**Background**

Laboratories that run rotary evaporators often cool the glass condenser with tap water. This wastes water, and its temperature drifts with the season. They need a refrigerated recirculating chiller that pumps water-glycol through the condenser and gives the heat to the room air. It stands on or under the bench beside the evaporator.

**Goals**

- Remove at least 500 W with the coolant at 15 °C and the room at 25 °C and 60% humidity.
- Set point from -5 to 20 °C, held within 1 K.
- Deliver at least 2 L/min. The glass takes 1 bar at most.
- The condenser and its hoses hold 0.5 L. A full tank must fill them at the first start and still cool at full power. The level shows from the front.
- One person empties it without tools, cleans dust from it without opening it, and moves it by lifting one end with 200 N at most.

**Constraints**

- Volume: 2,000 a year. Works cost: 1,000 euros at most.
- Space: 320 mm wide, 480 mm deep and 560 mm high, over all fittings. Other apparatus stands hard against both sides.
- Mass: 35 kg at most, filled.
- It must not tip on a 10 degree slope.
- Supply: 230 V through a standard C13 lead; 1,000 W at most.
- The evaporator's hoses end in GL14 cap nuts, so outlet and return need male GL14 threads. The laboratory's drain hose has a male G 3/8 end. Filling is by a funnel with a 30 mm spout.
- A 12 mm test finger must not reach the fan or live parts.
- Leaking coolant must not reach the control electronics.

---

**What 500 W asks of a small bath**

At 2 L/min, water-glycol carries about 125 W per kelvin, so 500 W warms it by 4 K on its way round. The refrigeration must also remove the pump's 14 W and about 4 W that leaks in through the insulation. A 550 W compressor covers this.

Control is harder than power. With 3 L in the tank and the compressor off, 500 W warms the bath by 500 / (3 x 4,190) = 0.04 K/s, or 2.4 K a minute. A compressor that stops and waits for its pressures to level can't hold 1 K. A variable-speed compressor could, but its drive works against the cost limit. I let a fixed-speed compressor run on and pulse a solenoid valve that sends hot gas into the evaporator coil. The price is power wasted at part load.

**Two storeys, with air from back to front**

The compressor is 197 mm wide over its feet. A tank beside it would have 123 mm of the 320 mm width, before panels and foam, and its cold wall would face the hot shell. So the tank goes above, on a deck at 265 mm, and the heavy compressor stays low.

Both sides are blocked by neighbours, so air enters at the rear and leaves at the front. The fan draws it through the condenser, and dust settles on the fins' outer face, where a vacuum cleaner reaches it through the rear slots. A 6 mm foam frame seals the fins to the rear panel, so the fan can't draw warm cabinet air.

The fan is rated at 300 m3/h in free air, about 100 W/K. Even if all 850 W of input joined the 550 W of cooling, the air would warm by 14 K. The slots are 5 mm wide against fingers and give 2 x 19 x 95 x 5 = 18,000 mm2. That costs some flow, which has to be measured.

**The refrigerant circuit**

R513A doesn't burn, which suits a cabinet with relays in a room with solvents. The condenser has 74 aluminium fins of 50 x 210 mm on eight copper hairpins, with about 1.4 m2 of fin surface. A capillary meters the liquid. It costs less than an expansion valve, and it levels the pressures at rest, so the motor starts unloaded.

The evaporator is a stainless coil in the tank: nine turns of 8 mm tube at 68 mm radius, 0.10 m2 with its legs. A plate exchanger would be smaller, but its narrow channels can freeze shut and it adds coolant joints. The returning coolant leaves a dip tube as a jet and stirs the bath round the coil.

The compressor stands on rubber grommets, and loops in its discharge and suction pipes take up its shake. A cut-out opens the compressor's own mains line at 24 bar. At that pressure a hairpin of 8 x 0.75 mm sees 2.4 x 6.5 / 1.5 = 10 MPa.

**A tank that fills the loop as well**

The coil is covered at 377 mm above the floor and the overflow's sill is at 403 mm. The tank is 200 x 153 mm inside, so 0.8 L lies between them. The loop takes 0.5 L and the coil stays covered. A float in a clear tube shows this range through a slot in the right front post. The dip tube ends at 329 mm, under the level, so the loop stays full when the pump stops. The overflow also vents the tank, so the tank carries no pump pressure.

The tank is two folded sheets of 1 mm stainless steel 304, TIG-welded, with the coil welded through its top. This needs no drawing tool. The pump sits below the coolant level and is driven through a magnet, so it has no shaft seal to leak.

**Keeping wet and live apart**

A wall and roof of galvanised steel close off a dry bay in front of the tank. The power board hangs on its dry face. Under tank and pump lies a tray moulded in PP-GF30. Its twelve bosses carry the feet and its collars stand round the pipes. A welded tray would need each of these joined on. A hose leads leaks and condensate out under the base.

The level tube and the front end of its hose lie in front of the wall, where a tray that ended there would miss their drips. So the tray has a tongue that reaches 85 mm further forward, under both. The tube stands between the right cheek and the side panel, and its bracket closes the space behind it up to 414 mm, above the overflow's sill. A second hose over the first turns the jet from a split into drips. A jet from the elbow, 290 mm up, must pass under the bracket's edge, 13.5 mm higher and 23.5 mm back. At the power board, 64 mm back, it is then at most 64 x 13.5 / 23.5 = 37 mm up, and the board starts 52 mm up.

The mains inlet has to sit in the rear panel, behind the wall. It wears a rubber boot and lies at the opposite side from the coolant ports.

**A cabinet without large tools**

At 2,000 a year, panels, deck and base are laser-cut and folded. The louvres come to 12,000 a year, which pays for a blanking tool. Sides and lid are 1 mm steel, stiffened by their folds; 1.5 mm would add about 2 kg. The visible steel is powder-coated. Base, deck and the wall of the dry bay are galvanised and need no coating.

Rubber feet stand in front and swivel castors behind, so lifting the front frees the unit to roll.

**Bought parts**

Compressor, fan, pump, valves, drier, accumulator, probe, level switch, pressure cut-out, castors, encoder, rocker switch and mains inlet are bought. Their volumes are far above ours.

**Order of assembly**

1. Feet and castors go on the base, then condenser, fan, compressor and discharge pipes.
2. Tank, pump and tray are built up on the deck, which is lowered on.
3. The remaining pipes are brazed, and the circuit is leak-tested, charged and lagged.
4. Hoses, rear panel and board carrier follow, then the front with its controls.
5. Sides, lid and cap close it.

**Check against the brief**

- Cooling of 500 W at 15 °C: 550 - 14 - 4 = 532 W by rating; to be tested.
- Range -5 to 20 °C: rated -10 to 25 °C; to be tested. Holding within 1 K: to be tested.
- Flow of 2 L/min: the pump is rated at 2.5; to be tested with the glass condenser. Pressure of 1 bar at most: met, the pump gives 0.6 bar at most.
- Filling the 0.5 L loop with the coil covered: met, 0.8 L. Level seen from the front: met.
- Emptying without tools: met by a lever valve. The last 0.17 L runs out only when the front is lifted.
- Dust removed from outside: met, the fins lie 7 mm behind the outside of the 5 mm rear slots.
- Size of 320 x 480 x 560 mm: met, 280 mm wide, about 425 mm from knob to open drain lever, and 500 mm high. Sides free of vents: met.
- Mass of 35 kg at most: met, about 31 kg filled to the overflow.
- Lifting one end with 200 N: met by calculation. With the mass near the middle, 304 N x 167 / 357 = about 140 N.
- Slope of 10 degrees: met by calculation. Even a centre of mass 500 mm up shifts by 88 mm, and the nearest support is 105 mm from the centreline.
- Supply of 230 V and 1,000 W: met, C14 inlet and 3.7 A x 230 V = 850 W at most.
- GL14: the threads have the standard pitch, but flat crests and roots where the standard has round ones; to be tested with the cap nuts. G 3/8 and funnel: met; the filler bore is 42 mm.
- Test finger: met. The rear slots are 5 mm and the fan guard's gaps 8 mm. The louvres admit a finger, but a baffle shuts off the electronics behind them and the compressor's terminals are covered.
- Leaks kept off the electronics: to be tested. Wall and tray guard against tank and pump. Bracket, second hose and the tray's tongue guard against the level tube and its hose. The outlet hose rises behind the wall to 473 mm, higher than the dry bay's roof at 453 mm. A jet that got through its foam sleeve could cross the roof and reach the display board, so the roof's open front edge needs a seal to the front.
- Cost of 1,000 euros: not costed. The fixed-speed compressor, capillary and folded sheet serve it, but parts and labour must be priced before release.

Three more points stay open. There is no separate freeze thermostat, so the glycol mix must suit the coil, which runs colder than the set point. A cut-out that stops the compressor before the mix freezes has to be added. The tank's flat foam may sweat near -5 °C, and the bare drain valve and gauge hose well before that. The foam has to be thicker, and valve and hose need lagging. What the tray catches drips under the unit unless a dish stands there. People slip on wet floors, so before release the unit needs a dish of its own for tray hose, drain valve and overflow. This need is missed. The tray hose comes down 102 mm from the centreline, but a dish slid in from the front has only 99 mm on either side between the feet, and one from the rear 89 mm between the swivelling castors. Another way for the hose or another shape of dish has to be worked out, and how much it must hold. The model lacks this dish.

design.py (build123d, millimetres) builds the pieces and their assembly, and ends with product, the parts list, where each made piece names the folder of its shop programs. Its other words: bodies: what moves as one, the first standing still; joins: how the copies of a body hold; joints: a tree, each at 0 in the pose drawn; stops: copies that meet at the end of a range; loops: pins that close a linkage; followers: pushed along until they touch; springs: their two ends; order: each copy with the way it comes from, and how far; show: about six seconds of the product at work; along: threaded on before the wire is fixed; bends: pressed aside as the other moves; yearly: how many are made in a year; spec: the ratings, loads, sizes and flows of such a product; harnesses: wires and cables with their ends, holds and runs, cut to length; fills: oil, gas, sand, potting or vacuum in a vessel, not drawn. Part 1 of 3:

FILE: design.py
"""Recirculating chiller for a rotary evaporator: 550 W, 3 L, -10 to 25 C, 230 V."""
from collections import namedtuple
from math import asin, cos, degrees, radians, sin, sqrt, tan

from build123d import *


X, Y, Z = Vector(1, 0, 0), Vector(0, 1, 0), Vector(0, 0, 1)
SIDES = (-1, 1)
ON_BASE = (Align.CENTER, Align.CENTER, Align.MIN)

# Cabinet. Its panels and pipes share one origin: on the floor, under the middle of the front.
HALF, DEPTH, BOTTOM, TOP = 140, 380, 40, 490
THIN, THICK = 1, 1.5                          # sheet; every inside radius is one thickness
PAINT = 0.2                                   # room for two coats of powder
LID_EDGE, SIDE_TOP = 455, 454
POST = {-1: -119, 1: 91}                      # inner edges of the front posts
POST_RETURN, FRONT_GAP, REAR_LAP = 8, 0.5, 13
CHEEK = {s: POST[s] - s * FRONT_GAP for s in SIDES}
CHEEK_BACK, CHEEK_FLANGE = 50, 17
CHEEK_SCREW = {s: CHEEK[s] + s * 10.5 for s in SIDES}
BASE_Z = BOTTOM + THIN
BASE_TOP = BASE_Z + THICK
DECK_TOP = 265
REAR_OUT = DEPTH - THIN
REAR_IN = REAR_OUT - THICK
VENT_L, VENT_W, VENT_BRIDGE, VENT_PITCH, VENT_ROWS, VENT_Z = 95, 5, 5, 10, 19, 157
FOOT_X, FOOT_Y, CASTOR_Y = 115, 27, 347
FOOT_D, BOOT_H, LEG_D = 31, 30, 26
WHEEL_D, TRAIL, SWIVEL = 30, 10, 20

# Front: places on the sloping panel are (x, distance up from its knee)
LOUVRES, LOUVRE_PITCH, APRON, SLOPE, LOUVRE_RUN = 6, 50, 19, 55, 37
LIP, TAB, TAB_RUN = 6, 12, 27                 # a tab at each end sets a louvre in the cheeks
LOUVRE_W = CHEEK[1] - CHEEK[-1]
FRONT_X = (CHEEK[1] + CHEEK[-1]) / 2
PANEL_Z, PANEL_RUN = BOTTOM + LOUVRES * LOUVRE_PITCH, 66
UP_SLOPE = Vector(0, cos(radians(SLOPE)), sin(radians(SLOPE)))
PANEL = Plane((0, 0, PANEL_Z + APRON), X, X.cross(UP_SLOPE))
OVERLAY, OVERLAY_AT, FILM = (207, 32), (FRONT_X, 47.5), 0.3
WINDOW, WINDOW_AT, PANE = (92, 21), (29, 46), (96, 25)
KNOB_AT, KNOB_D, KNOB_H, KNOB_CAP_D, SHAFT_D, SHAFT_FLAT = (55, 17), 29, 12, 15, 6, 1.5
RIB_OUT, RIB_CRUSH = 0.45, 0.12
SWITCH_AT, SWITCH_CUT = (-99, 17), (19.2, 13)
GAUGE_X, GAUGE_Y, SLOT_Z, SLOT = 126, 18, 363, (10, 89)
GAUGE_FOOT, GAUGE_TOP, GAUGE_CLIPS, FLOAT_D = 290, 430, (304, 414), 7

# Boards
STANDOFF, PCB = 8, 1.6
DISPLAY_BOARD, DISPLAY_BOARD_AT = (128, 56), (25, 34)
DISPLAY_POSTS = [(x, s) for x in (-30, 84) for s in (38, 56)]
WALL_Y, WALL_FEET, TIE_X, TIE_Z = 99, [(s * 104, 110) for s in SIDES], (50, -60), 441    # the carrier's wet face, its feet, its tie bridges
POWER_BOARD, POWER_BOARD_AT = (230, 72), (8, 378)
POWER_POSTS = [(POWER_BOARD_AT[0] + x, POWER_BOARD_AT[1] + z) for x in (-110, 0, 110) for z in (-31, 31)]
EARTH_STUDS, MAIN_EARTH, RING_TAG, LOCK_WASHER = [(-122, 395), (-122, 365)], (62, 470), 0.8, {3: 0.4, 4: 0.5}
DECK_GROMMETS, WALL_GROMMETS, GROMMET_D = [(55, 70), (88, 70)], [(-60, 325), (5, 436), (50, 436)], 20
DECK_BUSH, WALL_BUSH, TIE_MOUNT_H = (-108, 74), (106, 436), 4

# Rear face
PORT_X, PORT_Z, PORT_FLATS, GL14, GL14_PITCH = {"Outlet": -50, "Return": -86}, 473, 17, 13.8, 2.5
GL_DEPTH, GL_ROOT, GL_ANGLE = 0.34, 0.9, 60    # DIN 168: depth in pitches, width of the root, angle of the flanks
PORT_THREAD, BUSH_D, BUSH_T, BUSH_KEY, PORT_WASHER = 14, 22, 1.5, (20, 17), 2
PORT_Y = REAR_OUT + BUSH_T
OVERFLOW_AT, DRAIN_AT, VALVE_Y, G38, G38_PITCH = (-60, 390), (-70, 289), 391, 16.66, 1.337
INLET_AT, INLET_CUT, SOCKET_AT = (104, 438), (31.5, 27.5), (55, 438)      # at the far side from the coolant

# Tank and coolant lines
TRAY_HALF, TRAY_FRONT, TRAY_BACK, TRAY_T, TRAY_RIM, TRAY_BOSS = HALF - 2.5, WALL_Y - 5, REAR_IN - 0.5, 3, 15, 9
TRAY_TOP, BOSS_TOP, TRAY_Y, TRAY_DRAIN = DECK_TOP + TRAY_T, DECK_TOP + TRAY_BOSS, (TRAY_FRONT + TRAY_BACK) / 2, (102, 283)
TONGUE, TONGUE_AT = (25.5, 103), (123.75, 60.5)      # runs on into the tray, behind its front rim
GAUGE_SLEEVE_D, GAUGE_SLEEVE_Y = 16, (34, 106)       # from the front clamp to over the tray
TANK_HALF, TANK_FRONT, TANK_BACK, TANK_TOP, TANK_LIP, FOAM, LAGGING = 100, 211, 366, 412, 3, 10, 9
TANK_FLOOR = TRAY_TOP + FOAM
TANK_Y = (TANK_FRONT + TANK_BACK) / 2
NECK_Y, NECK_D, NECK_TOP, CAP_THREAD, CAP_PITCH, CAP_GRIP = 335, 50, 496, 45, 3, 11
CAP_D, CAP_H, CAP_SPIGOT, RING_H, BEAD, RING_SQUEEZE = 60, 6, 8, 4, 0.6, 0.45
CAP_Z = TOP + RING_H + BEAD - RING_SQUEEZE
HOSE_D, HOSE_WALL, HOSE_BEND, BARB_L, BORE, WIDE_BORE = 12, 2, 30, 18, 6, 9
NIPPLE_D, NIPPLE_L, STUB_D, WELD_IN, SHOULDER, OVERFLOW_IN = 14, 12, 13, 3, 1, 12
NECK_H, NECK_BORE = NECK_TOP - TANK_TOP + WELD_IN, 42
PUMP_NIPPLE_X, GAUGE_NIPPLE_X, RETURN_AT, DIP, PROBE_AT, BOSS_H = 45, 85, (PORT_X["Return"], 295), 80, (-22, 270), 12
LEVEL_AT, LEVEL_BOSS_D, LEVEL_THREAD, LEVEL_PITCH, LEVEL_STEM, LEVEL_FLOAT, LEVEL_RISE = (18, 276), 28, 20, 1.5, 84, 15, 8
PAD, PAD_T, PAD_AT = (46, 125), 2.5, (-65, 341.5)
PUMP_X, PUMP_Y, PUMP_Z, PUMP_OUTLET, PUMP_INLET, PUMP_HEAD = -20, 151, BOSS_TOP + 38, 36, 15, (64, 28)
PUMP_FEET = [(x, y) for x in (-60, -32) for y in (-33, 33)]

# Refrigeration
COMP_Y, COMP_FEET, MOUNT_H, MOUNT_NECK, SLEEVE_D = 135, [(x, y) for x in (-82.5, 82.5) for y in (-51, 51)], 14, 19, 12
COMP_Z, CORD_AT = BASE_TOP + MOUNT_H, (DECK_BUSH[0], 125, 170)
TUBE_D, LINE_D, SUCTION_D, CAPILLARY_D, TUBE_WALL, LAP = 8, 6.35, 9.5, 2.2, 0.75, 8
SUCTION_WALL, CAPILLARY_WALL, LINE_BEND, SUCTION_BEND, CAPILLARY_BEND = 0.7, 0.5, 13, 19, 10
SOCKET_D = TUBE_D - 2 * TUBE_WALL
FIN_H, FIN_DEPTH, FIN_T, FIN_PITCH, FINS = 210, 50, 0.15, 2.7, 74
TUBE_PITCH, HAIRPINS, CONDENSER_Y, CONDENSER_Z, PLATE_X, TUBE_END = 25, 8, 347, 156, 100, 108
ROW_Y = [CONDENSER_Y + s * TUBE_PITCH / 2 for s in SIDES]
TUBE_Z = [CONDENSER_Z + TUBE_PITCH * (i - (HAIRPINS - 1) / 2) for i in range(HAIRPINS)]
SHROUD_Y, FAN, FAN_DEPTH, FAN_HOLES, FAN_BORE, GUARD, SEAL_T = 296, 180, 60, 152.5, 174, 2, 6
COIL_R, COIL_TURNS, COIL_PITCH, COIL_BEND, COIL_Z, RISER_TOP = 68, 9, 10, 4 * TUBE_D, TANK_FLOOR + THIN + TUBE_D / 2, 436
FEED_AT, RISER_AT = ((x, TANK_Y - COIL_R) for x in (62, -70))
REDUCER_D, REDUCER_H, REDUCER_BORE, REDUCER_SIDE = 12, 18, 3.5, 5
LANE_X, DISCHARGE_AT, DISCHARGE_LOOP = 124, (100, COMP_Y, 170), (76, 75)
SUCTION_AT, SUCTION_STUB, SUCTION_ARCH, SUCTION_TURN = (-112, 176), (-112, 212, 175), 470, (276, 242)
ACCUMULATOR_D, ACCUMULATOR_L, ACCUMULATOR_Z = 30, 120, 320
DRIER_X, DRIER_Y, DRIER_Z, DRIER_D, DRIER_L, DRIER_STUB, CLIP_Y, CLIP_FOOT = 114, 278, TUBE_Z[0], 19, 100, 40, 218, 19
RISE_Y = DRIER_Y - DRIER_L - CAPILLARY_BEND - 1       # where capillary and hot gas pass the deck
TEE_AT, TEE_ARM, GAS_VALVE_AT, GAS_VALVE_ARM, GAS_ARCH = Vector(LANE_X, RISE_Y, 210), 12, Vector(75, WALL_Y + 16, 355), 28, 478
GAS_VALVE_FEET = [Vector(s * 22, WALL_Y - GAS_VALVE_AT.Y, 30) for s in SIDES]
COLLARS = [(SUCTION_AT, 28), ((112, RISE_Y), 36)]
CAPILLARY_R, CAPILLARY_PITCH, CAPILLARY_TURNS, CAPILLARY_Z = 18, 3, 8, 322

COIL_TOP = COIL_Z + COIL_TURNS * COIL_PITCH
COIL_IN = [(*FEED_AT, RISER_TOP), (*FEED_AT, COIL_Z), (0, FEED_AT[1], COIL_Z)]
COIL_OUT = [(0, RISER_AT[1], COIL_TOP), (*RISER_AT, COIL_TOP), (*RISER_AT, RISER_TOP)]
CAPILLARY_IN = [(DRIER_X, DRIER_Y - DRIER_L + 12, DRIER_Z), (DRIER_X, RISE_Y, DRIER_Z), (DRIER_X, RISE_Y, CAPILLARY_Z)]
CAPILLARY_OUT = [(DRIER_X, RISE_Y - CAPILLARY_TURNS * CAPILLARY_PITCH, CAPILLARY_Z + z) for z in (0, 25)] + [
    (FEED_AT[0], FEED_AT[1] - y, RISER_TOP + REDUCER_SIDE) for y in (50, 1)]
DISCHARGE = [Vector(DISCHARGE_AT) - X * LAP, (LANE_X, *DISCHARGE_AT[1:]), (LANE_X, DISCHARGE_AT[1], DISCHARGE_LOOP[1]),
             (LANE_X, *DISCHARGE_LOOP), (LANE_X, DISCHARGE_LOOP[0], TEE_AT.Z), TEE_AT - Y * (TEE_ARM - LAP)]
CONDENSER_LINE = [TEE_AT + Y * (TEE_ARM - LAP), TEE_AT + Y * 30] + [
    (x, y, TUBE_Z[-1]) for x, y in ((LANE_X, RISE_Y + 60), (LANE_X, ROW_Y[0]), (TUBE_END - LAP, ROW_Y[0]))]
LIQUID = [(x, y, DRIER_Z) for x, y in ((TUBE_END - LAP, ROW_Y[0]), (130, ROW_Y[0]), (DRIER_X, DRIER_Y + 12), (DRIER_X, DRIER_Y - LAP))]
GAS_RISER = [TEE_AT + Z * (TEE_ARM - LAP), *[(LANE_X, y, GAS_VALVE_AT.Z) for y in (RISE_Y, GAS_VALVE_AT.Y)], GAS_VALVE_AT + X * (GAS_VALVE_ARM - LAP)]
GAS_LINE = [GAS_VALVE_AT - X * (GAS_VALVE_ARM - LAP), *[(GAS_VALVE_AT.X - 45, GAS_VALVE_AT.Y, z) for z in (GAS_VALVE_AT.Z, GAS_ARCH)],
            (*FEED_AT, GAS_ARCH), (*FEED_AT, RISER_TOP + REDUCER_H - LAP + 1)]
SUCTION = [(*RISER_AT, RISER_TOP - LAP), (*RISER_AT, SUCTION_ARCH), (*SUCTION_AT, SUCTION_ARCH), (*SUCTION_AT, ACCUMULATOR_Z + ACCUMULATOR_L - LAP)]
SUCTION_LOOP = [(*SUCTION_AT, ACCUMULATOR_Z + LAP), (*SUCTION_AT, SUCTION_TURN[1]), (SUCTION_AT[0], *SUCTION_TURN),
                (SUCTION_AT[0], SUCTION_TURN[0], SUCTION_STUB[2]), Vector(SUCTION_STUB) - Y * LAP]
STUB_ROOT = [Vector(SUCTION_STUB) + step for step in ((0, -26, 0), (32, -42, 0))]      # the stub's corner, and where it nears the shell
HAIRPIN = [(TUBE_END, -TUBE_PITCH / 2, 0), (-120, -TUBE_PITCH / 2, 0), (-120, TUBE_PITCH / 2, 0), (TUBE_END, TUBE_PITCH / 2, 0)]
RETURN_BEND = [(-LAP, 0, 0), (18, 0, 0), (18, 0, TUBE_PITCH), (-LAP, 0, TUBE_PITCH)]
PORT_BARB_Y, NIPPLE_Y, ELBOW_ARM = PORT_Y - 16, TANK_FRONT - NIPPLE_L, 4
HOSES = {  # each starts at the root of one barb and ends at the root of the other
    "Pump hose": [(PUMP_NIPPLE_X, NIPPLE_Y, PUMP_Z), (PUMP_NIPPLE_X, PUMP_Y, PUMP_Z), (PUMP_X + PUMP_INLET, PUMP_Y, PUMP_Z)],
    "Outlet hose": [(PUMP_X, PUMP_Y, z) for z in (PUMP_Z + PUMP_OUTLET, PORT_Z)] + [(PORT_X["Outlet"], y, PORT_Z) for y in (270, PORT_BARB_Y)],
    "Return hose": [(*RETURN_AT, TANK_TOP + NIPPLE_L), (*RETURN_AT, PORT_Z), (RETURN_AT[0], PORT_BARB_Y, PORT_Z)],
    "Gauge hose": [(GAUGE_NIPPLE_X, y, GAUGE_FOOT) for y in (NIPPLE_Y, 168)] + [(GAUGE_X, y, GAUGE_FOOT) for y in (120, GAUGE_Y + 7)]}

Fixing = namedtuple("Fixing", "size through into head grip sheet at")
NUT_HOLE, CLEARANCE, WASHER = {3: 4.2, 4: 5.4, 6: 8.7}, {3: 3.4, 4: 4.5, 6: 6.6}, 1.6
HANDED = {-1: "Left", 1: "Right"}
FIXINGS = [Fixing(size, through, into, head, grip, sheet, at) for size, through, into, head, grip, sheet, points in [
    *[row for s, hand in HANDED.items() for row in [
        (4, ["Base"], f"{hand} end plate", -Z, THICK, THIN, [(s * 90, y, BASE_TOP) for y in (310, 362)]),
        (4, ["Shroud"], f"{hand} end plate", s * X, THIN, THIN, [(s * (PLATE_X + THIN), SHROUD_Y + 12, z) for z in (95, 217)]),
        (4, ["Base"], f"{hand} cheek", -Z, THICK, THIN, [(CHEEK_SCREW[s], CHEEK_BACK + 10, BASE_TOP)]),
        (4, [f"{hand} cheek"], "Deck", -Y, THIN, THICK, [(CHEEK_SCREW[s], CHEEK_BACK, DECK_TOP - 12)]),
        (4, [f"{hand} cheek"], "Board carrier", -Y, THIN, THIN, [(CHEEK_SCREW[s], CHEEK_BACK, z) for z in (425, 443)]),
        (4, ["Tank hood", "Drip tray", "Deck"], f"{hand} end plate", Z, THIN + TRAY_BOSS + THICK, THIN, [(s * 117, y, DECK_TOP - THICK) for y in (310, 358)]),
        (3, [f"{hand} side"], "Base", -Z, THIN, THICK, [(s * 128, y, BASE_Z) for y in (110, 280)]),
        (3, [f"{hand} side"], "Rear panel", Y, THIN, THICK, [(s * 132.5, REAR_OUT, z) for z in (86, 404)]),
        (3, [f"{hand} side"], "Board carrier", Z, THIN, THIN, [(s * 129, CHEEK_BACK + 10, SIDE_TOP - THIN)])]],
    (4, ["Tank hood", "Drip tray"], "Deck", Z, THIN + TRAY_BOSS, THICK, [(s * 117, 225, DECK_TOP) for s in SIDES]),
    (4, ["Pump", "Drip tray"], "Deck", Z, 3 + TRAY_BOSS, THICK, [(PUMP_X + x, PUMP_Y + y, DECK_TOP) for x, y in PUMP_FEET]),
    (4, ["Board carrier", "Drip tray"], "Deck", Z, THIN + TRAY_BOSS, THICK, [(*at, DECK_TOP) for at in WALL_FEET]),
    (4, ["Gas valve"], "Board carrier", Y, THICK, THIN, [tuple(GAS_VALVE_AT + at) for at in GAS_VALVE_FEET]),
    (4, ["Drier clip"], "Base", Z, 2, THICK, [(DRIER_X - CLIP_FOOT, CLIP_Y, BASE_TOP)]),
    (4, ["Right cheek"], "Gauge bracket", Y, THIN, THIN, [(CHEEK_SCREW[1], CHEEK_BACK - THIN, z) for z in (320, 350)]),
    (4, ["Rear panel"], "Base", Y, THICK, THICK, [(s * 119, REAR_IN, BASE_Z + 11) for s in SIDES]),
    (3, ["Lid"], "Rear panel", Y, THIN, THICK, [(s * 116, REAR_OUT, PORT_Z) for s in SIDES]),
    (3, ["Control panel"], "Lid", -Z, THIN, THIN, [(FRONT_X + s * 70, 13, LID_EDGE) for s in SIDES]),
    (4, ["Fan guard", "Fan"], "Shroud", -Y, GUARD + FAN_DEPTH, THIN,
     [(a * FAN_HOLES / 2, SHROUD_Y, CONDENSER_Z + b * FAN_HOLES / 2) for a in SIDES for b in SIDES]),
    (6, ["Leg"], "Base", -Z, 3 + WASHER, THICK, [(s * FOOT_X, FOOT_Y, BASE_Z) for s in SIDES]),
    (6, ["Compressor"], "Base", Z, MOUNT_H + 8 + WASHER, THICK, [(x, COMP_Y + y, BASE_TOP) for x, y in COMP_FEET])] for at in points]


def facing(at, way):
    """A place whose z points along way."""
    return Plane(Vector(at), z_dir=way).location


def on_panel(at, out=0):
    return PANEL.location * Pos(*at, out)


def on_rear(at, y=REAR_OUT):
    return Plane((at[0], y, at[1]), -X, Y).location


def on_wall(at, y=WALL_Y):
    """A place on the board carrier, facing the front."""
    return Plane((at[0], y, at[1]), X, -Y).location


def block(a, b, mode=Mode.ADD):
    """A box between two opposite corners."""
    with Locations((Vector(a) + Vector(b)) / 2):
        Box(*[abs(v) for v in Vector(b) - Vector(a)], mode=mode)


def rod(at, way, d, length, mode=Mode.ADD):
    with Locations(facing(at, way)):
        Cylinder(d / 2, length, align=ON_BASE, mode=mode)


def pierce(at, way, d, reach=4):
    """A hole through the sheet that lies at this point."""
    rod(Vector(at) - way * reach, way, d, 2 * reach, Mode.SUBTRACT)


def fixing_holes(name):
    for f in FIXINGS:
        if name == f.into or name in f.through:
            pierce(f.at, f.head, (NUT_HOLE if name == f.into else CLEARANCE)[f.size], f.grip + 3)


def bent_line(points, radii):
    """Straight runs with a tangent arc at each corner."""
    here = points[0]
    for a, corner, b, radius in zip(points, points[1:], points[2:], radii):
        before, after = (corner - a).normalized(), (b - corner).normalized()
        setback = radius * tan(radians(before.get_angle(after)) / 2)
        if (corner - before * setback - here).length > 1e-6:
            Line(here, corner - before * setback)
        here = corner + after * setback
        TangentArc(corner - before * setback, here, tangent=before)
    Line(here, points[-1])


def fold(plane, middle, start, end, t=THIN):
    """Folded sheet from the middle line of its section, between two stations along the axis normal to the plane."""
    points, axis = [Vector(p) for p in middle], Vector(*[abs(v) for v in plane.z_dir])
    ways = [(b - a).normalized() for a, b in zip(points, points[1:])]
    mitres = [Z.cross(a + b) * (t / 2 / (1 + a.dot(b))) for a, b in zip(ways[:1] + ways, ways + ways[-1:])]
    turns = [1 if a.cross(b).Z > 0 else -1 for a, b in zip(ways, ways[1:])]
    with BuildSketch(plane.offset(start * axis.dot(plane.z_dir))) as section:
        with BuildLine():
            for s in SIDES:
                bent_line([p + m * s for p, m in zip(points, mitres)], [t if turn == s else 2 * t for turn in turns])
            for i in (0, -1):
                Line(points[i] - mitres[i], points[i] + mitres[i])
        make_face()
    extrude(section.sketch, amount=end - start, dir=axis)


def turned(profile, mode=Mode.ADD):
    """Revolves a closed profile of (radius, z) about z; a third number rounds that corner."""
    with BuildSketch(Plane.XZ) as section:
        Polygon(*[p[:2] for p in profile], align=None)
        for r, z, radius in (p for p in profile if len(p) == 3):
            fillet(section.vertices().sort_by_distance((r, z))[0], radius)
    revolve(section.sketch, axis=Axis.Z, mode=mode)


def ring(plane, d, wall):
    with BuildSketch(plane) as section:
        Circle(d / 2)
        Circle(d / 2 - wall, mode=Mode.SUBTRACT)
    return section.sketch


def pipe(points, d, wall, radius):
    """Tube along straight runs, bent at the corners."""
    with BuildLine() as way:
        bent_line([Vector(p) for p in points], [radius] * len(points))
    sweep(ring(Plane(points[0], z_dir=Vector(points[1]) - Vector(points[0])), d, wall), path=way.wire())


def windings(start, heading, toward, radius, pitch, turns, d, wall):
    """Turns of tube that leave start along heading and curl toward one side."""
    frame = Plane(Vector(start) + toward * radius, -toward, heading.cross(toward) * pitch).location
    with BuildPart() as turn:
        with BuildLine() as way:
            Helix(abs(pitch), abs(pitch), radius, lefthand=pitch < 0)
        sweep(ring(Plane((radius, 0, 0), z_dir=Y), d, wall), path=way.wire(), is_frenet=True)
    return [frame * Pos(0, 0, i * abs(pitch)) * turn.part for i in range(turns)]


def barb(z, way=1):
    """Outline of a barb for 8 mm hose, from its root at z to its tip."""
    return [(r, z + way * h) for r, h in ((4, 0), (4, BARB_L - 7), (4.7, BARB_L - 5), (3.9, BARB_L))]


def pilot(d, z=0):
    """Outline of the step by which a fitting sits square in the tank's wall, with its shoulder at z."""
    return [(d / 2 - SHOULDER, z - WELD_IN), (d / 2 - SHOULDER, z), (d / 2, z)]


def add_barb(at, way):
    with BuildPart() as spigot:
        turned([(0, 0), *barb(0), (0, BARB_L)])
    add(facing(at, way) * spigot.part)


# ---------------------------------------------------------------- cabinet

def make_base():
    """Pan with turned-up sides and rear"""
    x, y, z = HALF - THIN - 0.5 - THICK / 2, REAR_IN - THICK / 2, BASE_Z + THICK / 2
    with BuildPart() as base:
        fold(Plane.XZ, [(-x, z + 15), (-x, z), (x, z), (x, z + 15)], POST_RETURN + 1, y - 4, THICK)
        fold(Plane.YZ, [(y - 20, z), (y, z), (y, z + 19)], 4 - x, x - 4, THICK)
        for s in SIDES:
            pierce((s * FOOT_X, CASTOR_Y, z), Z, 8.5)
        pierce((*TRAY_DRAIN, z), Z, HOSE_D + 1)
        fixing_holes("Base")
    return base.part


def make_side(s):
    """Side panel, folded round into a front post and a rear lap."""
    x, post, h = s * (HALF - THIN / 2), POST[s] + s * THIN / 2, THIN / 2
    with BuildPart() as side:
        fold(Plane.XY, [(s * (HALF - REAR_LAP), DEPTH - h), (x, DEPTH - h), (x, h), (post, h), (post, POST_RETURN)], BOTTOM, SIDE_TOP)
        for z in (BOTTOM, SIDE_TOP - 2):    # corner reliefs
            block((s * (HALF - 2), -1, z), (s * (HALF + 1), DEPTH + 1, z + 2), Mode.SUBTRACT)
        fold(Plane.XZ, [(s * 121, BOTTOM + h), (x, BOTTOM + h), (x, SIDE_TOP - h), (s * 123, SIDE_TOP - h)], 2.5, DEPTH - 2.5)
        for y in (2, DEPTH - 77):           # the lower flange passes foot and castor
            block((s * 120.5, y, BOTTOM), (s * 133.5, y + 75, BASE_Z), Mode.SUBTRACT)
        if s > 0:
            with BuildSketch(Plane.XZ) as slot, Locations((GAUGE_X, SLOT_Z)):
                RectangleRounded(*SLOT, 1)
            extrude(slot.sketch, amount=-THIN, mode=Mode.SUBTRACT)
        fixing_holes(f"{HANDED[s]} side")
    return side.part


def make_lid():
    """The front skirt turns in, and is screwed from the recess below it."""
    x, z, h, notch = HALF - THIN / 2, TOP - THIN / 2, THIN / 2, BUSH_D / 2 + 1.2
    with BuildPart() as lid:
        fold(Plane.XZ, [(-x, LID_EDGE), (-x, z), (x, z), (x, LID_EDGE)], 2.5, DEPTH - 2.5)
        fold(Plane.YZ, [(20, LID_EDGE + h), (h, LID_EDGE + h), (h, z), (DEPTH - h, z), (DEPTH - h, LID_EDGE)], 2.5 - HALF, HALF - 2.5)
        for s in SIDES:                     # the corners are TIG-welded and dressed before coating, and drawn as bent
            block((s * HALF, 0, LID_EDGE), (s * (HALF - THIN), DEPTH, TOP - 2.5))
            for y in (0, DEPTH - THIN):
                block((0, y, LID_EDGE + (0 if y else 2.5)), (s * (HALF - THIN - 0.2), y + THIN, TOP - 2.5))
        for port in PORT_X.values():
            pierce((port, DEPTH, PORT_Z), Y, 2 * notch)
            block((port - notch, REAR_IN, LID_EDGE), (port + notch, DEPTH, PORT_Z), Mode.SUBTRACT)
        pierce((0, NECK_Y, z), Z, NECK_D + 4)
        fixing_holes("Lid")
    return lid.part


def make_rear_panel():
    with BuildPart() as panel:
        with BuildSketch(on_rear((0, 0))):
            with Locations((0, BASE_Z + 0.5)):
                RectangleRounded(2 * HALF - 4.5, TOP - 3 - BASE_Z, 2, align=(Align.CENTER, Align.MIN))
            with Locations((0, VENT_Z)), GridLocations(VENT_L + VENT_BRIDGE, VENT_PITCH, 2, VENT_ROWS):
                Rectangle(VENT_L, VENT_W, mode=Mode.SUBTRACT)
            with Locations((-INLET_AT[0], INLET_AT[1])):
                Rectangle(*INLET_CUT, mode=Mode.SUBTRACT)
            with Locations(*[(-x, PORT_Z) for x in PORT_X.values()]):
                RectangleRounded(*[v + 0.4 for v in BUSH_KEY], 5.2, mode=Mode.SUBTRACT)
        extrude(amount=-THICK)
        for (x, z), d in [(DRAIN_AT, 28), (OVERFLOW_AT, 17), (SOCKET_AT, 12.5), (MAIN_EARTH, 4)]:
            pierce((x, REAR_OUT, z), Y, d)
        fixing_holes("Rear panel")
    return panel.part


def make_cheek(s):
    """Upright that carries the louvres, the deck and the board carrier."""
    x, y, edge = CHEEK[s] + s * THIN / 2, CHEEK_BACK - THIN / 2, CHEEK[s] + s * CHEEK_FLANGE
    with BuildPart() as cheek:
        fold(Plane.XY, [(x, POST_RETURN + 0.5), (x, y), (edge, y)], BASE_TOP + 12, SIDE_TOP - THIN - 0.5)
        fold(Plane.YZ, [(y, BASE_TOP + 20), (y, BASE_TOP + THIN / 2), (y + 18, BASE_TOP + THIN / 2)], *sorted((x + s * 3, edge)))
        with Locations(*[tab_place(x, BOTTOM + i * LOUVRE_PITCH) for i in range(LOUVRES)]):
            Box(2 * THIN, TAB + 0.3, THIN + 0.3, mode=Mode.SUBTRACT)
        fixing_holes(f"{HANDED[s]} cheek")
    return cheek.part


def front_section(run, z=0):
    """Middle line of a lip, its apron and the slope above it."""
    knee = Vector(0, THIN / 2, z + APRON - THIN / 2 * tan(radians(90 - SLOPE) / 2))
    return [(LIP, z + THIN / 2), (knee.Y, z + THIN / 2), (knee.Y, knee.Z), tuple(knee + UP_SLOPE * run)[1:]]


def tab_place(x, z=0):
    return Pos(x, *front_section(TAB_RUN, z)[-1]) * Rot(X=SLOPE)


def make_louvre():
    with BuildPart() as louvre:
        fold(Plane.YZ, front_section(LOUVRE_RUN), -LOUVRE_W / 2, LOUVRE_W / 2)
        with Locations(tab_place(0)):
            Box(LOUVRE_W + 2 * THIN, TAB, THIN)
    return louvre.part


def make_control_panel():
    """Its lower edge runs back and down to the deck, and shuts the electrics off from the louvres"""
    (_, *middle), lip = front_section(PANEL_RUN, PANEL_Z), LID_EDGE - THIN / 2
    baffle = [(CHEEK_BACK - THIN, z) for z in (DECK_TOP - 5, middle[0][1])]
    with BuildPart() as panel:
        fold(Plane.YZ, [*baffle, *middle, (middle[-1][0], lip), (6, lip)], CHEEK[-1], CHEEK[1])
        for at, size in ((WINDOW_AT, [v + 1 for v in PANE]), (SWITCH_AT, SWITCH_CUT)):
            with Locations(on_panel(at)):
                Box(*size, 4, mode=Mode.SUBTRACT)
        for at, d in [(KNOB_AT, 8)] + [(at, NUT_HOLE[3]) for at in DISPLAY_POSTS]:
            pierce(on_panel(at).position, PANEL.z_dir, d)
        fixing_holes("Control panel")
    return panel.part


def make_deck():
    """Shelf for tank and pump"""
    x, y, z = HALF - 3, CHEEK_BACK + THICK / 2, DECK_TOP - THICK / 2
    with BuildPart() as deck:
        fold(Plane.XZ, [(-x, z - 14), (-x, z), (x, z), (x, z - 14)], y + 4, REAR_IN - 0.5, THICK)
        fold(Plane.YZ, [(y, z - 20), (y, z), (y + 20, z)], 2.5 - x, x - 2.5, THICK)
        for at, d in [*COLLARS, (TRAY_DRAIN, HOSE_D + 3)] + [(at, GROMMET_D) for at in (*DECK_GROMMETS, DECK_BUSH)]:
            pierce((*at, z), Z, d)
        fixing_holes("Deck")
    return deck.part


def make_board_carrier():
    """Wall and roof between the electrics and the wet bay; its lower edge drips into the tray"""
    lip, y, z, foot, half = CHEEK_BACK + THIN / 2, WALL_Y - THIN / 2, SIDE_TOP - 1.5 * THIN, BOSS_TOP + THIN / 2, HALF - 2.5
    with BuildPart() as carrier:
        fold(Plane.YZ, [(lip, z - 34), (lip, z), (y, z), (y, BOSS_TOP + 3)], -half, half)
        for s, (x, screw) in zip(SIDES, WALL_FEET):
            fold(Plane.YZ, [(y, foot + 10), (y, foot), (screw + 7, foot)], x - 10, x + 10)
            block((s * (TRAY_HALF - 4), y - 1, BOSS_TOP), (s * HALF, y + 1, DECK_TOP + TRAY_RIM + 1), Mode.SUBTRACT)
        block((GAUGE_X - GAUGE_SLEEVE_D / 2 - 2, y - 1, BOSS_TOP), (HALF, y + 1, GAUGE_FOOT + GAUGE_SLEEVE_D / 2 + 2), Mode.SUBTRACT)
        with Locations(*[(x, lip, TIE_Z + s * 3.5) for x in TIE_X for s in SIDES]):
            Box(5, 2 * THIN, 3, mode=Mode.SUBTRACT)
        for places, d in ((POWER_POSTS, NUT_HOLE[3]), (EARTH_STUDS, 4), ([*WALL_GROMMETS, WALL_BUSH], GROMMET_D)):
            for at in places:
                pierce(on_wall(at).position, Y, d)
        fixing_holes("Board carrier")
    return carrier.part


def make_drip_tray():
    """Lies under all that is wet or cold, with a tongue under the level tube and its hose.
    Its bosses keep the tank off the deck, collars stand round the pipes, and a spigot drains it;
    a flood leaves over the low rear rim"""
    size, wall = (2 * TRAY_HALF, TRAY_BACK - TRAY_FRONT), 2.4
    bosses = [f.at[:2] for f in FIXINGS if "Drip tray" in f.through]
    rings = [(at, CLEARANCE[4], TRAY_BOSS) for at in bosses] + [(at, d, TRAY_RIM) for at, d in COLLARS]
    with BuildPart() as tray:
        for z, inset, taper, mode in ((0, 0, 1, Mode.ADD), (TRAY_T, wall, -1, Mode.SUBTRACT)):
            for pan, centre in ((size, (0, 0)), (TONGUE, (TONGUE_AT[0], TONGUE_AT[1] - TRAY_Y))):
                with BuildSketch(Plane.XY.offset(z)):
                    with Locations(centre):
                        RectangleRounded(*[v - 2 * inset for v in pan], 6 - inset)
                extrude(amount=TRAY_RIM, taper=taper, mode=mode)
        block((-90, 0, TRAY_BOSS - 1), (90, size[1], TRAY_RIM), Mode.SUBTRACT)
        for (x, y), d, h in rings:
            lean = h * tan(radians(1))
            with Locations((x, y - TRAY_Y)):
                Cone(d / 2 + wall, d / 2 + wall - lean, h, align=ON_BASE)
                Cone(d / 2, d / 2 + lean, h, align=ON_BASE, mode=Mode.SUBTRACT)
        with Locations(facing((TRAY_DRAIN[0], TRAY_DRAIN[1] - TRAY_Y, TRAY_T), -Z)):
            Cone(4.7, 4.4, BARB_L, align=ON_BASE)
            Cone(3.3, 3, BARB_L, align=ON_BASE, mode=Mode.SUBTRACT)
    return tray.part


def make_gauge_bracket():
    """Dark channel behind the slot; the upper leg grips the tube, the lower clears it where the barb swells it."""
    y, (low, high) = CHEEK_BACK - 1.5 * THIN, GAUGE_CLIPS
    with BuildPart() as bracket:
        fold(Plane.YZ, [(POST_RETURN + 1, low), (y, low), (y, high), (POST_RETURN + 1, high)], CHEEK[1] + 3, HALF - 3)
        for z, d in ((low, HOSE_D + 2), (high, HOSE_D - 0.3)):
            pierce((GAUGE_X, GAUGE_Y, z), Z, d)
        fixing_holes("Gauge bracket")
    return bracket.part


def make_leg():
    """Hollow post with its screw inside; the boot closes it."""
    h, r = BASE_Z - 3, LEG_D / 2
    with BuildPart() as leg:
        turned([(r - 0.3, 0), (r, BOOT_H - 3), (r + 1.6, BOOT_H - 3), (r + 1.4, h, 0.5), (3.4, h), (3.3, h - 3),
                (r - 2.4, h - 3, 1.2), (r - 2, 0)])
    return leg.part


def make_boot():
    r, bore = FOOT_D / 2, LEG_D / 2 - 0.7
    with BuildPart() as boot:
        with BuildSketch(Plane.XZ) as section:
            with BuildLine():
                wall = ThreePointArc((r - 1, 0), (r, BOOT_H / 2), (r - 0.5, BOOT_H))
                Polyline(wall @ 1, (bore + 0.2, BOOT_H), (bore, 3), (0, 3), (0, 0), wall @ 0)
            make_face()
            fillet(section.vertices().group_by(Axis.Y)[0].sort_by(Axis.X)[-1], 2.5)
        revolve(axis=Axis.Z)
    return boot.part


# ---------------------------------------------------------------- controls

def make_overlay():
    with BuildPart() as film:
        with BuildSketch():
            Rectangle(*OVERLAY)
            with Locations(Vector(WINDOW_AT) - Vector(OVERLAY_AT)):
                Rectangle(*WINDOW, mode=Mode.SUBTRACT)
        extrude(amount=FILM)
    return film.part


def make_window():
    with BuildPart() as pane:
        with BuildSketch():
            Rectangle(*PANE)
        extrude(amount=THICK)
    return pane.part


def make_knob():
    r, seat = KNOB_D / 2, KNOB_CAP_D / 2
    with BuildPart() as knob:
        turned([(r, 0), (r - 0.3, KNOB_H, 1), (seat, KNOB_H), (seat, KNOB_H - 2.5), (0, KNOB_H - 2.5), (0, 3), (4.7, 3), (4.8, KNOB_H - 4, 0.6),
                (seat + 1.5, KNOB_H - 4, 0.6), (seat + 1.6, KNOB_H - 2.5, 0.6), (r - 2.2, KNOB_H - 2.5, 0.8), (r - 2, 0)])
        with BuildSketch(Plane.XY.offset(3)):       # D bore for the 6 mm flatted shaft, with three crush ribs
            Circle(SHAFT_D / 2 + 0.1)
            split(bisect_by=Plane.XZ.offset(-SHAFT_FLAT - 0.1))
            with Locations((0, SHAFT_FLAT + RIB_OUT), *[Vector(0, -SHAFT_D / 2 - RIB_OUT).rotate(Axis.Z, s * 45) for s in SIDES]):
                Circle(RIB_OUT + RIB_CRUSH, mode=Mode.SUBTRACT)
        extrude(amount=KNOB_H - 5, taper=0.6, mode=Mode.SUBTRACT)
    return knob.part


def make_knob_cap():
    """Dished plug that closes the knob's bore."""
    r = KNOB_CAP_D / 2 - 0.15
    with BuildPart() as cap:
        with BuildSketch(Plane.XZ):
            with BuildLine():
                dish = RadiusArc((0, 1.6), (r - 0.5, 2.5), -28)
                Polyline(dish @ 1, (r, 2.5), (r, 0), (0, 0), dish @ 0)
            make_face()
        revolve(axis=Axis.Z)
    return cap.part


def make_board(size, centre, posts, lugs=()):
    """Seen from its component side"""
    with BuildPart() as board:
        with BuildSketch():
            RectangleRounded(*size, 2)
            for (x, y), d in [(at, 3.2) for at in posts] + [(at, 2.6) for at in lugs]:
                with Locations((centre[0] - x, y - centre[1])):
                    Circle(d / 2, mode=Mode.SUBTRACT)
        extrude(amount=PCB)
    return board.part


def make_display_board():
    return make_board(DISPLAY_BOARD, DISPLAY_BOARD_AT, DISPLAY_POSTS, [(KNOB_AT[0], KNOB_AT[1] + s * 5.6) for s in SIDES])


def make_power_board():
    return make_board(POWER_BOARD, POWER_BOARD_AT, POWER_POSTS)


# ---------------------------------------------------------------- tank and coolant

FRONT_HOLES = [(PUMP_NIPPLE_X, PUMP_Z), (GAUGE_NIPPLE_X, GAUGE_FOOT)]
REAR_HOLES = [OVERFLOW_AT, DRAIN_AT]
TOP_HOLES = [((0, NECK_Y), NECK_D), (RETURN_AT, NIPPLE_D), (PROBE_AT, NIPPLE_D), (LEVEL_AT, LEVEL_BOSS_D)]


def make_tank_trough():
    """Floor, front and back of the tank"""
    front, back, z, top = TANK_FRONT + THIN / 2, TANK_BACK - THIN / 2, TANK_FLOOR + THIN / 2, TANK_TOP - THIN
    with BuildPart() as trough:
        fold(Plane.YZ, [(front, top), (front, z), (back, z), (back, top)], -TANK_HALF, TANK_HALF)
        fillet(trough.edges().filter_by(Axis.Y).group_by(Axis.Z)[-1], THIN)
        for y, holes, d in ((front, FRONT_HOLES, NIPPLE_D - 2 * SHOULDER), (back, REAR_HOLES, STUB_D)):
            for x, z in holes:
                pierce((x, y, z), Y, d + 0.1)
    return trough.part


def make_tank_hood():
    """Top, ends and feet of the tank"""
    x, z, foot = TANK_HALF + THIN / 2, TANK_TOP - THIN / 2, BOSS_TOP + THIN / 2
    with BuildPart() as hood:
        fold(Plane.XZ, [(-125, foot), (-x, foot), (-x, z), (x, z), (x, foot), (125, foot)], TANK_FRONT - TANK_LIP, TANK_BACK + TANK_LIP)
        for at, d in [(at, d - 2 * SHOULDER) for at, d in TOP_HOLES] + [(FEED_AT, TUBE_D), (RISER_AT, TUBE_D)]:
            pierce((*at, z), Z, d + 0.1)
        fixing_holes("Tank hood")
    return hood.part


def make_tank_pad():
    """Doubles the thin back wall where a knock on drain or overflow would bend it"""
    with BuildPart() as pad:
        with BuildSketch():
            RectangleRounded(*PAD, 5)
            with Locations(*[(PAD_AT[0] - x, z - PAD_AT[1]) for x, z in REAR_HOLES]):
                Circle((STUB_D + 0.2) / 2, mode=Mode.SUBTRACT)
        extrude(amount=PAD_T)
    return pad.part


def make_foam(size, holes=()):
    """Closed-cell sheet that keeps the cold tank dry"""
    with BuildPart() as foam:
        with BuildSketch():
            Rectangle(*size)
            for at, d in holes:
                with Locations(at):
                    Circle(d / 2, mode=Mode.SUBTRACT)
        extrude(amount=FOAM)
    return foam.part


WALL_FOAM_Z, END_FOAM_Z = (TRAY_TOP + TANK_TOP - 2) / 2, (BOSS_TOP + 2 + TANK_TOP) / 2
WALL_FOAM = (2 * TANK_HALF - 2, TANK_TOP - 2 - TRAY_TOP)


def make_floor_foam():
    return make_foam((2 * TANK_HALF - 2, TANK_BACK - TANK_FRONT - 1))


def make_end_foam():
    return make_foam((TANK_BACK - TANK_FRONT + 2 * TANK_LIP, TANK_TOP - BOSS_TOP - 2))


def make_front_foam():
    return make_foam(WALL_FOAM, [((x, z - WALL_FOAM_Z), NIPPLE_D + 3) for x, z in FRONT_HOLES])


def make_rear_foam():
    """Drawn flat, though it drapes over the tank's pad"""
    return make_foam(WALL_FOAM, [((-x, z - WALL_FOAM_Z), d) for (x, z), d in zip(REAR_HOLES, (16, 26))])


def make_top_foam():
    """Slit under the two refrigerant lines, so that it goes on after brazing."""
    size = (2 * (TANK_HALF + THIN + FOAM), TANK_BACK - TANK_FRONT + 2 * FOAM)
    half = [(-5.5, 5.5), (5.5, 5.5), (9, 1.5), (70, 1.5)]
    with BuildPart() as foam:
        add(make_foam(size, [((x, y - TANK_Y), d + 3) for (x, y), d in TOP_HOLES]))
        for riser, away in ((SUCTION[1], SUCTION[2]), (GAS_LINE[-2], GAS_LINE[-3])):
            with BuildSketch(Plane((riser[0], riser[1] - TANK_Y, 0), Vector(away) - Vector(riser), Z)):
                Polygon(*[(u, -v) for u, v in half], *half[::-1], align=None)
            extrude(amount=FOAM, mode=Mode.SUBTRACT)
    return foam.part


def make_filler_neck():
    """Female M45 x 3 at the top"""
    h, r, thread, bore = NECK_H, NECK_D / 2, CAP_THREAD / 2, NECK_BORE / 2
    with BuildPart() as neck:
        turned([(bore, 0), *pilot(NECK_D, WELD_IN), (r, h - 0.5), (r - 0.5, h), (thread, h),
                (thread, h - CAP_GRIP - 2), (bore, h - CAP_GRIP - 2)])
    return neck.part


def make_neck_ring():
    """Seals the cap, and keeps spills out of the cabinet."""
    with BuildPart() as seal:
        extrude(ring(Plane.XY, CAP_D, (CAP_D - NECK_D) / 2 + 0.6), amount=RING_H)
    return seal.part


def make_fill_cap():
    """Male M45 x 3 and a sealing bead"""
    r, thread = CAP_D / 2, CAP_THREAD / 2
    with BuildPart() as cap:
        ceiling = CAP_H - 3.3
        turned([(0, CAP_H), (r - 0.1, CAP_H, 0.8), (r, 0), (r - 1.7, 0), (r - 1.8, -BEAD), (r - 2.2, -BEAD), (r - 2.3, 0), (r - 2.8, 0),
                (r - 2.9, ceiling, 0.8), (thread, ceiling, 0.8), (thread, -CAP_SPIGOT), (thread - 2.8, -CAP_SPIGOT), (thread - 3, ceiling, 0.8), (0, ceiling)])
    return cap.part


NIPPLE = [*pilot(NIPPLE_D), (NIPPLE_D / 2, NIPPLE_L), *barb(NIPPLE_L)]
OVERFLOW = [(STUB_D / 2, -OVERFLOW_IN), (STUB_D / 2, 29), (5.5, 33)]
DRAIN_NIPPLE = [(STUB_D / 2, -WELD_IN), (STUB_D / 2, 7), (G38 / 2, 7), (G38 / 2, 15), (G38 / 2 - 1, 16)]
PROBE_BOSS, LEVEL_BOSS = ([*pilot(d), (d / 2, BOSS_H - 0.3), (d / 2 - 0.3, BOSS_H)] for d in (NIPPLE_D, LEVEL_BOSS_D))
PORT_INSIDE = [(10, 0), (PORT_THREAD / 2, 0), (PORT_THREAD / 2, -3), (6, -3), (6, -5), (PORT_THREAD / 2, -5), (PORT_THREAD / 2, -13),
               (6.3, -13.7), (6.3, PORT_BARB_Y - PORT_Y), *barb(PORT_BARB_Y - PORT_Y, -1)]
PORT_OUTSIDE = [(10, 3), (5.8, 3), (5.8, 7), (GL14 / 2, 7), (GL14 / 2, 17), (GL14 / 2 - 1, 18)]


def make_fitting(outline, bore):
    with BuildPart() as fitting:
        turned([(bore / 2, outline[0][1]), *outline, (bore / 2, outline[-1][1])])
    return fitting.part


def make_hose_nipple():
    """Welded into the tank"""
    return make_fitting(NIPPLE, BORE)


def make_dip_tube():
    """Ends under the level, so that the outside loop stays full when the pump stops"""
    return make_pipe([(0, 0, 0), (0, 0, -DIP)], TUBE_D, (TUBE_D - BORE) / 2, 0)


def make_overflow():
    return make_fitting(OVERFLOW, WIDE_BORE)


def make_overflow_elbow():
    """Turns up inside the tank, so that it fills to the top of the gauge"""
    with BuildPart() as elbow:
        revolve(ring(Plane.XZ, STUB_D, (STUB_D - WIDE_BORE) / 2), Axis(Z * STUB_D, -X), 90)
    return elbow.part


def make_drain_nipple():
    """Male G 3/8; its end seats on the floor of the valve's socket"""
    return make_fitting(DRAIN_NIPPLE, WIDE_BORE)


def make_probe_boss():
    """Tapped M8"""
    return make_fitting(PROBE_BOSS, 8)


def make_level_boss():
    """Tapped M20 x 1.5"""
    return make_fitting(LEVEL_BOSS, LEVEL_THREAD)

def make_port():
    """Bulkhead fitting: GL14 (DIN 168) outside; a hexagon and a journal for its bush, M14 x 1 and a barb inside"""
    root, flank = GL14 / 2 - GL_DEPTH * GL14_PITCH, tan(radians(GL_ANGLE / 2))
    with BuildPart() as groove:
        with BuildSketch(Plane.XZ):     # the round form of DIN 168 has a flat root and crest here
            Polygon(*[(root + h, s * (GL_ROOT / 2 + h * flank)) for h, s in ((0, -1), (1, -1), (1, 1), (0, 1))], align=None)
        with BuildLine() as way:
            Helix(GL14_PITCH, GL14_PITCH, root)
        sweep(path=way.wire(), is_frenet=True)
    with BuildPart() as port:
        add(make_fitting(PORT_INSIDE[::-1] + PORT_OUTSIDE, BORE))
        with BuildSketch():
            RegularPolygon(PORT_FLATS / 2, 6, major_radius=False)
        extrude(amount=40, both=True, mode=Mode.INTERSECT)
        for i in range(6):
            add(Pos(Z=PORT_OUTSIDE[-1][1] - i * GL14_PITCH) * groove.part, mode=Mode.SUBTRACT)
    return port.part


def make_port_bush():
    """Centres a port, keys it to the panel and keeps its cold off the steel"""
    with BuildPart() as bush:
        Cone(BUSH_D / 2, BUSH_D / 2 - 0.1, BUSH_T + 2.5, align=ON_BASE)
        with BuildSketch():
            RectangleRounded(*BUSH_KEY, 5)
        extrude(amount=0.1 - THICK)
        with BuildSketch(Plane.XY.offset(BUSH_T)):
            RegularPolygon(PORT_FLATS / 2 + 0.1, 6, major_radius=False)
        extrude(amount=2.5, mode=Mode.SUBTRACT)
        Hole(PORT_THREAD / 2 + 0.1)
    return bush.part


def make_pipe(points, d, wall, radius):
    with BuildPart() as tube:
        pipe(points, d, wall, radius)
    return tube.part


def make_hose(name):
    return make_pipe(HOSES[name], HOSE_D, HOSE_WALL, HOSE_BEND)


def make_tray_hose():
    """Leads what the tray catches out under the base"""
    return make_pipe([(*TRAY_DRAIN, DECK_TOP - 1), (*TRAY_DRAIN, BOTTOM - 3)], HOSE_D, HOSE_WALL, 0)


def make_lagging(points, d, radius=0):
    """Closed-cell sleeve, thick enough to stay above the dew point of a room at 25 C and 60%"""
    return make_pipe(points, d + 2 * LAGGING, LAGGING + 0.2, radius)


def make_hose_sleeve(name):
    return make_lagging(HOSES[name], HOSE_D, HOSE_BEND)


def make_gauge_sleeve():
    """A second hose over the gauge hose where it passes under the power board, so that a split drips and can't spray"""
    return make_pipe([(GAUGE_X, y, GAUGE_FOOT) for y in GAUGE_SLEEVE_Y], GAUGE_SLEEVE_D, (GAUGE_SLEEVE_D - HOSE_D) / 2 + 0.2, 0)


def make_neck_sleeve():
    return make_lagging([(0, NECK_Y, TANK_TOP + FOAM), (0, NECK_Y, TOP - 2)], NECK_D)


def make_pipe_sleeve():
    return make_lagging([(*RISER_AT, TANK_TOP + FOAM), *SUCTION[1:]], SUCTION_D, SUCTION_BEND)


def make_loop_sleeve():
    return make_lagging(SUCTION_LOOP[:-1] + STUB_ROOT, SUCTION_D, SUCTION_BEND)


def make_accumulator_wrap():
    with BuildPart() as wrap:
        turned([*[(r + LAGGING, z) for r, z in ACCUMULATOR], *ACCUMULATOR[::-1]])
    return wrap.part


def make_feed_wrap():
    """Round the reducer and the coil's inlet under it"""
    r, tube, low = REDUCER_D / 2 - 0.2, TUBE_D / 2 - 0.2, RISER_TOP - TANK_TOP - FOAM
    with BuildPart() as wrap:
        turned([(r, -REDUCER_H), (r + LAGGING, -REDUCER_H), (r + LAGGING, low), (tube, low), (tube, 0), (r, 0)])
        rod(Z * -REDUCER_SIDE, X, CAPILLARY_D, 20, Mode.SUBTRACT)
    return wrap.part


def make_pump_wrap():
    """Wound tight round the pump's head, and stuck to itself"""
    d, length = PUMP_HEAD
    with BuildPart() as wrap:
        rod(X * (PUMP_INLET + LAGGING), -X, d + 2 * LAGGING, length + LAGGING)
        rod(X * PUMP_INLET, -X, d - 2, length, Mode.SUBTRACT)
        rod(X * PUMP_INLET, X, HOSE_D + 2 * LAGGING, LAGGING, Mode.SUBTRACT)
        rod((0, 0, 0), Z, 13.5, PUMP_OUTLET, Mode.SUBTRACT)
        rod(Z * PUMP_OUTLET, Z, HOSE_D + 2 * LAGGING, LAGGING, Mode.SUBTRACT)
    return wrap.part


def make_collar_plug():
    """Steadies capillary and hot-gas pipe in the tray's collar; slit, so that it goes round them"""
    (x, _), d = COLLARS[1]
    with BuildPart() as plug:
        with BuildSketch():
            Circle(d / 2 + 0.8)
            with Locations((LANE_X - x, 0)):
                Circle(LINE_D / 2 - 0.2, mode=Mode.SUBTRACT)
            with Locations((DRIER_X - x - 1, 0)):
                Rectangle(d, 1.6, align=(Align.MIN, Align.CENTER), mode=Mode.SUBTRACT)
        extrude(amount=SEAL_T)
    return plug.part


def make_gauge_tube():
    return make_pipe([(0, 0, GAUGE_FOOT + ELBOW_ARM), (0, 0, GAUGE_TOP)], HOSE_D, HOSE_WALL, 0)


# ---------------------------------------------------------------- refrigeration

FIN_HOLE = TUBE_D - 0.09
FIN_HOLES = [(y - CONDENSER_Y, z - CONDENSER_Z) for y in ROW_Y for z in TUBE_Z]
STACK = (FINS - 1) * FIN_PITCH + FIN_T


def make_fin_pack():
    with BuildPart() as pack:
        with Locations(*[(0, 0, i * FIN_PITCH) for i in range(FINS)]):
            Box(FIN_DEPTH, FIN_H, FIN_T, align=ON_BASE)
        with Locations(*FIN_HOLES):
            Cylinder(FIN_HOLE / 2 + FIN_T, STACK, align=ON_BASE)
            Cylinder(FIN_HOLE / 2, STACK, align=ON_BASE, mode=Mode.SUBTRACT)
    return pack.part


def make_hairpin():
    return make_pipe(HAIRPIN, TUBE_D, TUBE_WALL, TUBE_PITCH / 2)


def make_return_bend():
    return make_pipe(RETURN_BEND, LINE_D, TUBE_WALL, TUBE_PITCH / 2)


def make_end_plate(s):
    """Holds the tubes, and stands between base and deck."""
    x, low, high = s * (PLATE_X + THIN / 2), BASE_TOP + THIN / 2, DECK_TOP - THICK - THIN / 2
    with BuildPart() as plate:
        fold(Plane.XZ, [(s * 82, low), (x, low), (x, high), (s * 125, high)], SHROUD_Y + 2.5, CONDENSER_Y + FIN_DEPTH / 2 + 1)
        for y, z in FIN_HOLES:
            pierce((x, CONDENSER_Y + y, CONDENSER_Z + z), X, TUBE_D + 0.1)
        fixing_holes(f"{HANDED[s]} end plate")
    return plate.part


def make_shroud():
    x, y = PLATE_X + 1.5 * THIN, SHROUD_Y + THIN / 2
    with BuildPart() as shroud:
        fold(Plane.XY, [(-x, y + 20), (-x, y), (x, y), (x, y + 20)], BASE_TOP + 2.5, DECK_TOP - 5)
        block((1 - PLATE_X, SHROUD_Y, BASE_TOP + 0.5), (PLATE_X - 1, SHROUD_Y + THIN, DECK_TOP - THICK - 0.5))
        pierce((0, y, CONDENSER_Z), Y, FAN_BORE)
        fixing_holes("Shroud")
    return shroud.part


def make_duct_seal():
    """Frames the vents, so that the fan draws only room air, and all of it through the fins."""
    with BuildPart() as seal:
        with BuildSketch():
            with Locations((0, BASE_TOP + 2 - VENT_Z)):
                Rectangle(2 * PLATE_X + 20, DECK_TOP - THICK - BASE_TOP - 2, align=(Align.CENTER, Align.MIN))
            Rectangle(2 * VENT_L + VENT_BRIDGE, VENT_ROWS * VENT_PITCH, mode=Mode.SUBTRACT)
        extrude(amount=SEAL_T)
    return seal.part


def make_evaporator():
    """0.10 m2 of tube; it stands on the tank's floor."""
    with BuildPart() as coil:
        add(windings(COIL_IN[-1], -X, Y, COIL_R, -COIL_PITCH, COIL_TURNS, TUBE_D, TUBE_WALL))
        for leg in (COIL_IN, COIL_OUT):
            pipe(leg, TUBE_D, TUBE_WALL, COIL_BEND)
    return coil.part


def make_capillary():
    with BuildPart() as tube:
        add(windings(CAPILLARY_IN[-1], Z, -X, CAPILLARY_R, CAPILLARY_PITCH, CAPILLARY_TURNS, CAPILLARY_D, CAPILLARY_WALL))
        for leg in (CAPILLARY_IN, CAPILLARY_OUT):
            pipe(leg, CAPILLARY_D, CAPILLARY_WALL, CAPILLARY_BEND)
    return tube.part


REDUCER = [(REDUCER_D / 2, -REDUCER_H), (REDUCER_D / 2, 0), (LINE_D / 2, 0), (LINE_D / 2, LAP - 0.4), (LINE_D / 2 - 0.4, LAP)]


def make_reducer():
    """Feeds the coil: hot gas enters at its end, the capillary at its side."""
    with BuildPart() as reducer:
        add(make_fitting(REDUCER, REDUCER_BORE))
        turned([(0, -REDUCER_H), (SOCKET_D / 2, -REDUCER_H), (SOCKET_D / 2, LAP - REDUCER_H), (0, LAP + 2 - REDUCER_H)], Mode.SUBTRACT)
        rod(Z * -REDUCER_SIDE, X, CAPILLARY_D + 0.1, REDUCER_D, Mode.SUBTRACT)
    return reducer.part


def make_line(points):
    return make_pipe(points, LINE_D, TUBE_WALL, LINE_BEND)


def make_discharge_pipe():
    """Its hanging loop takes up the compressor's shake."""
    return make_line(DISCHARGE)


def make_condenser_pipe():
    return make_line(CONDENSER_LINE)
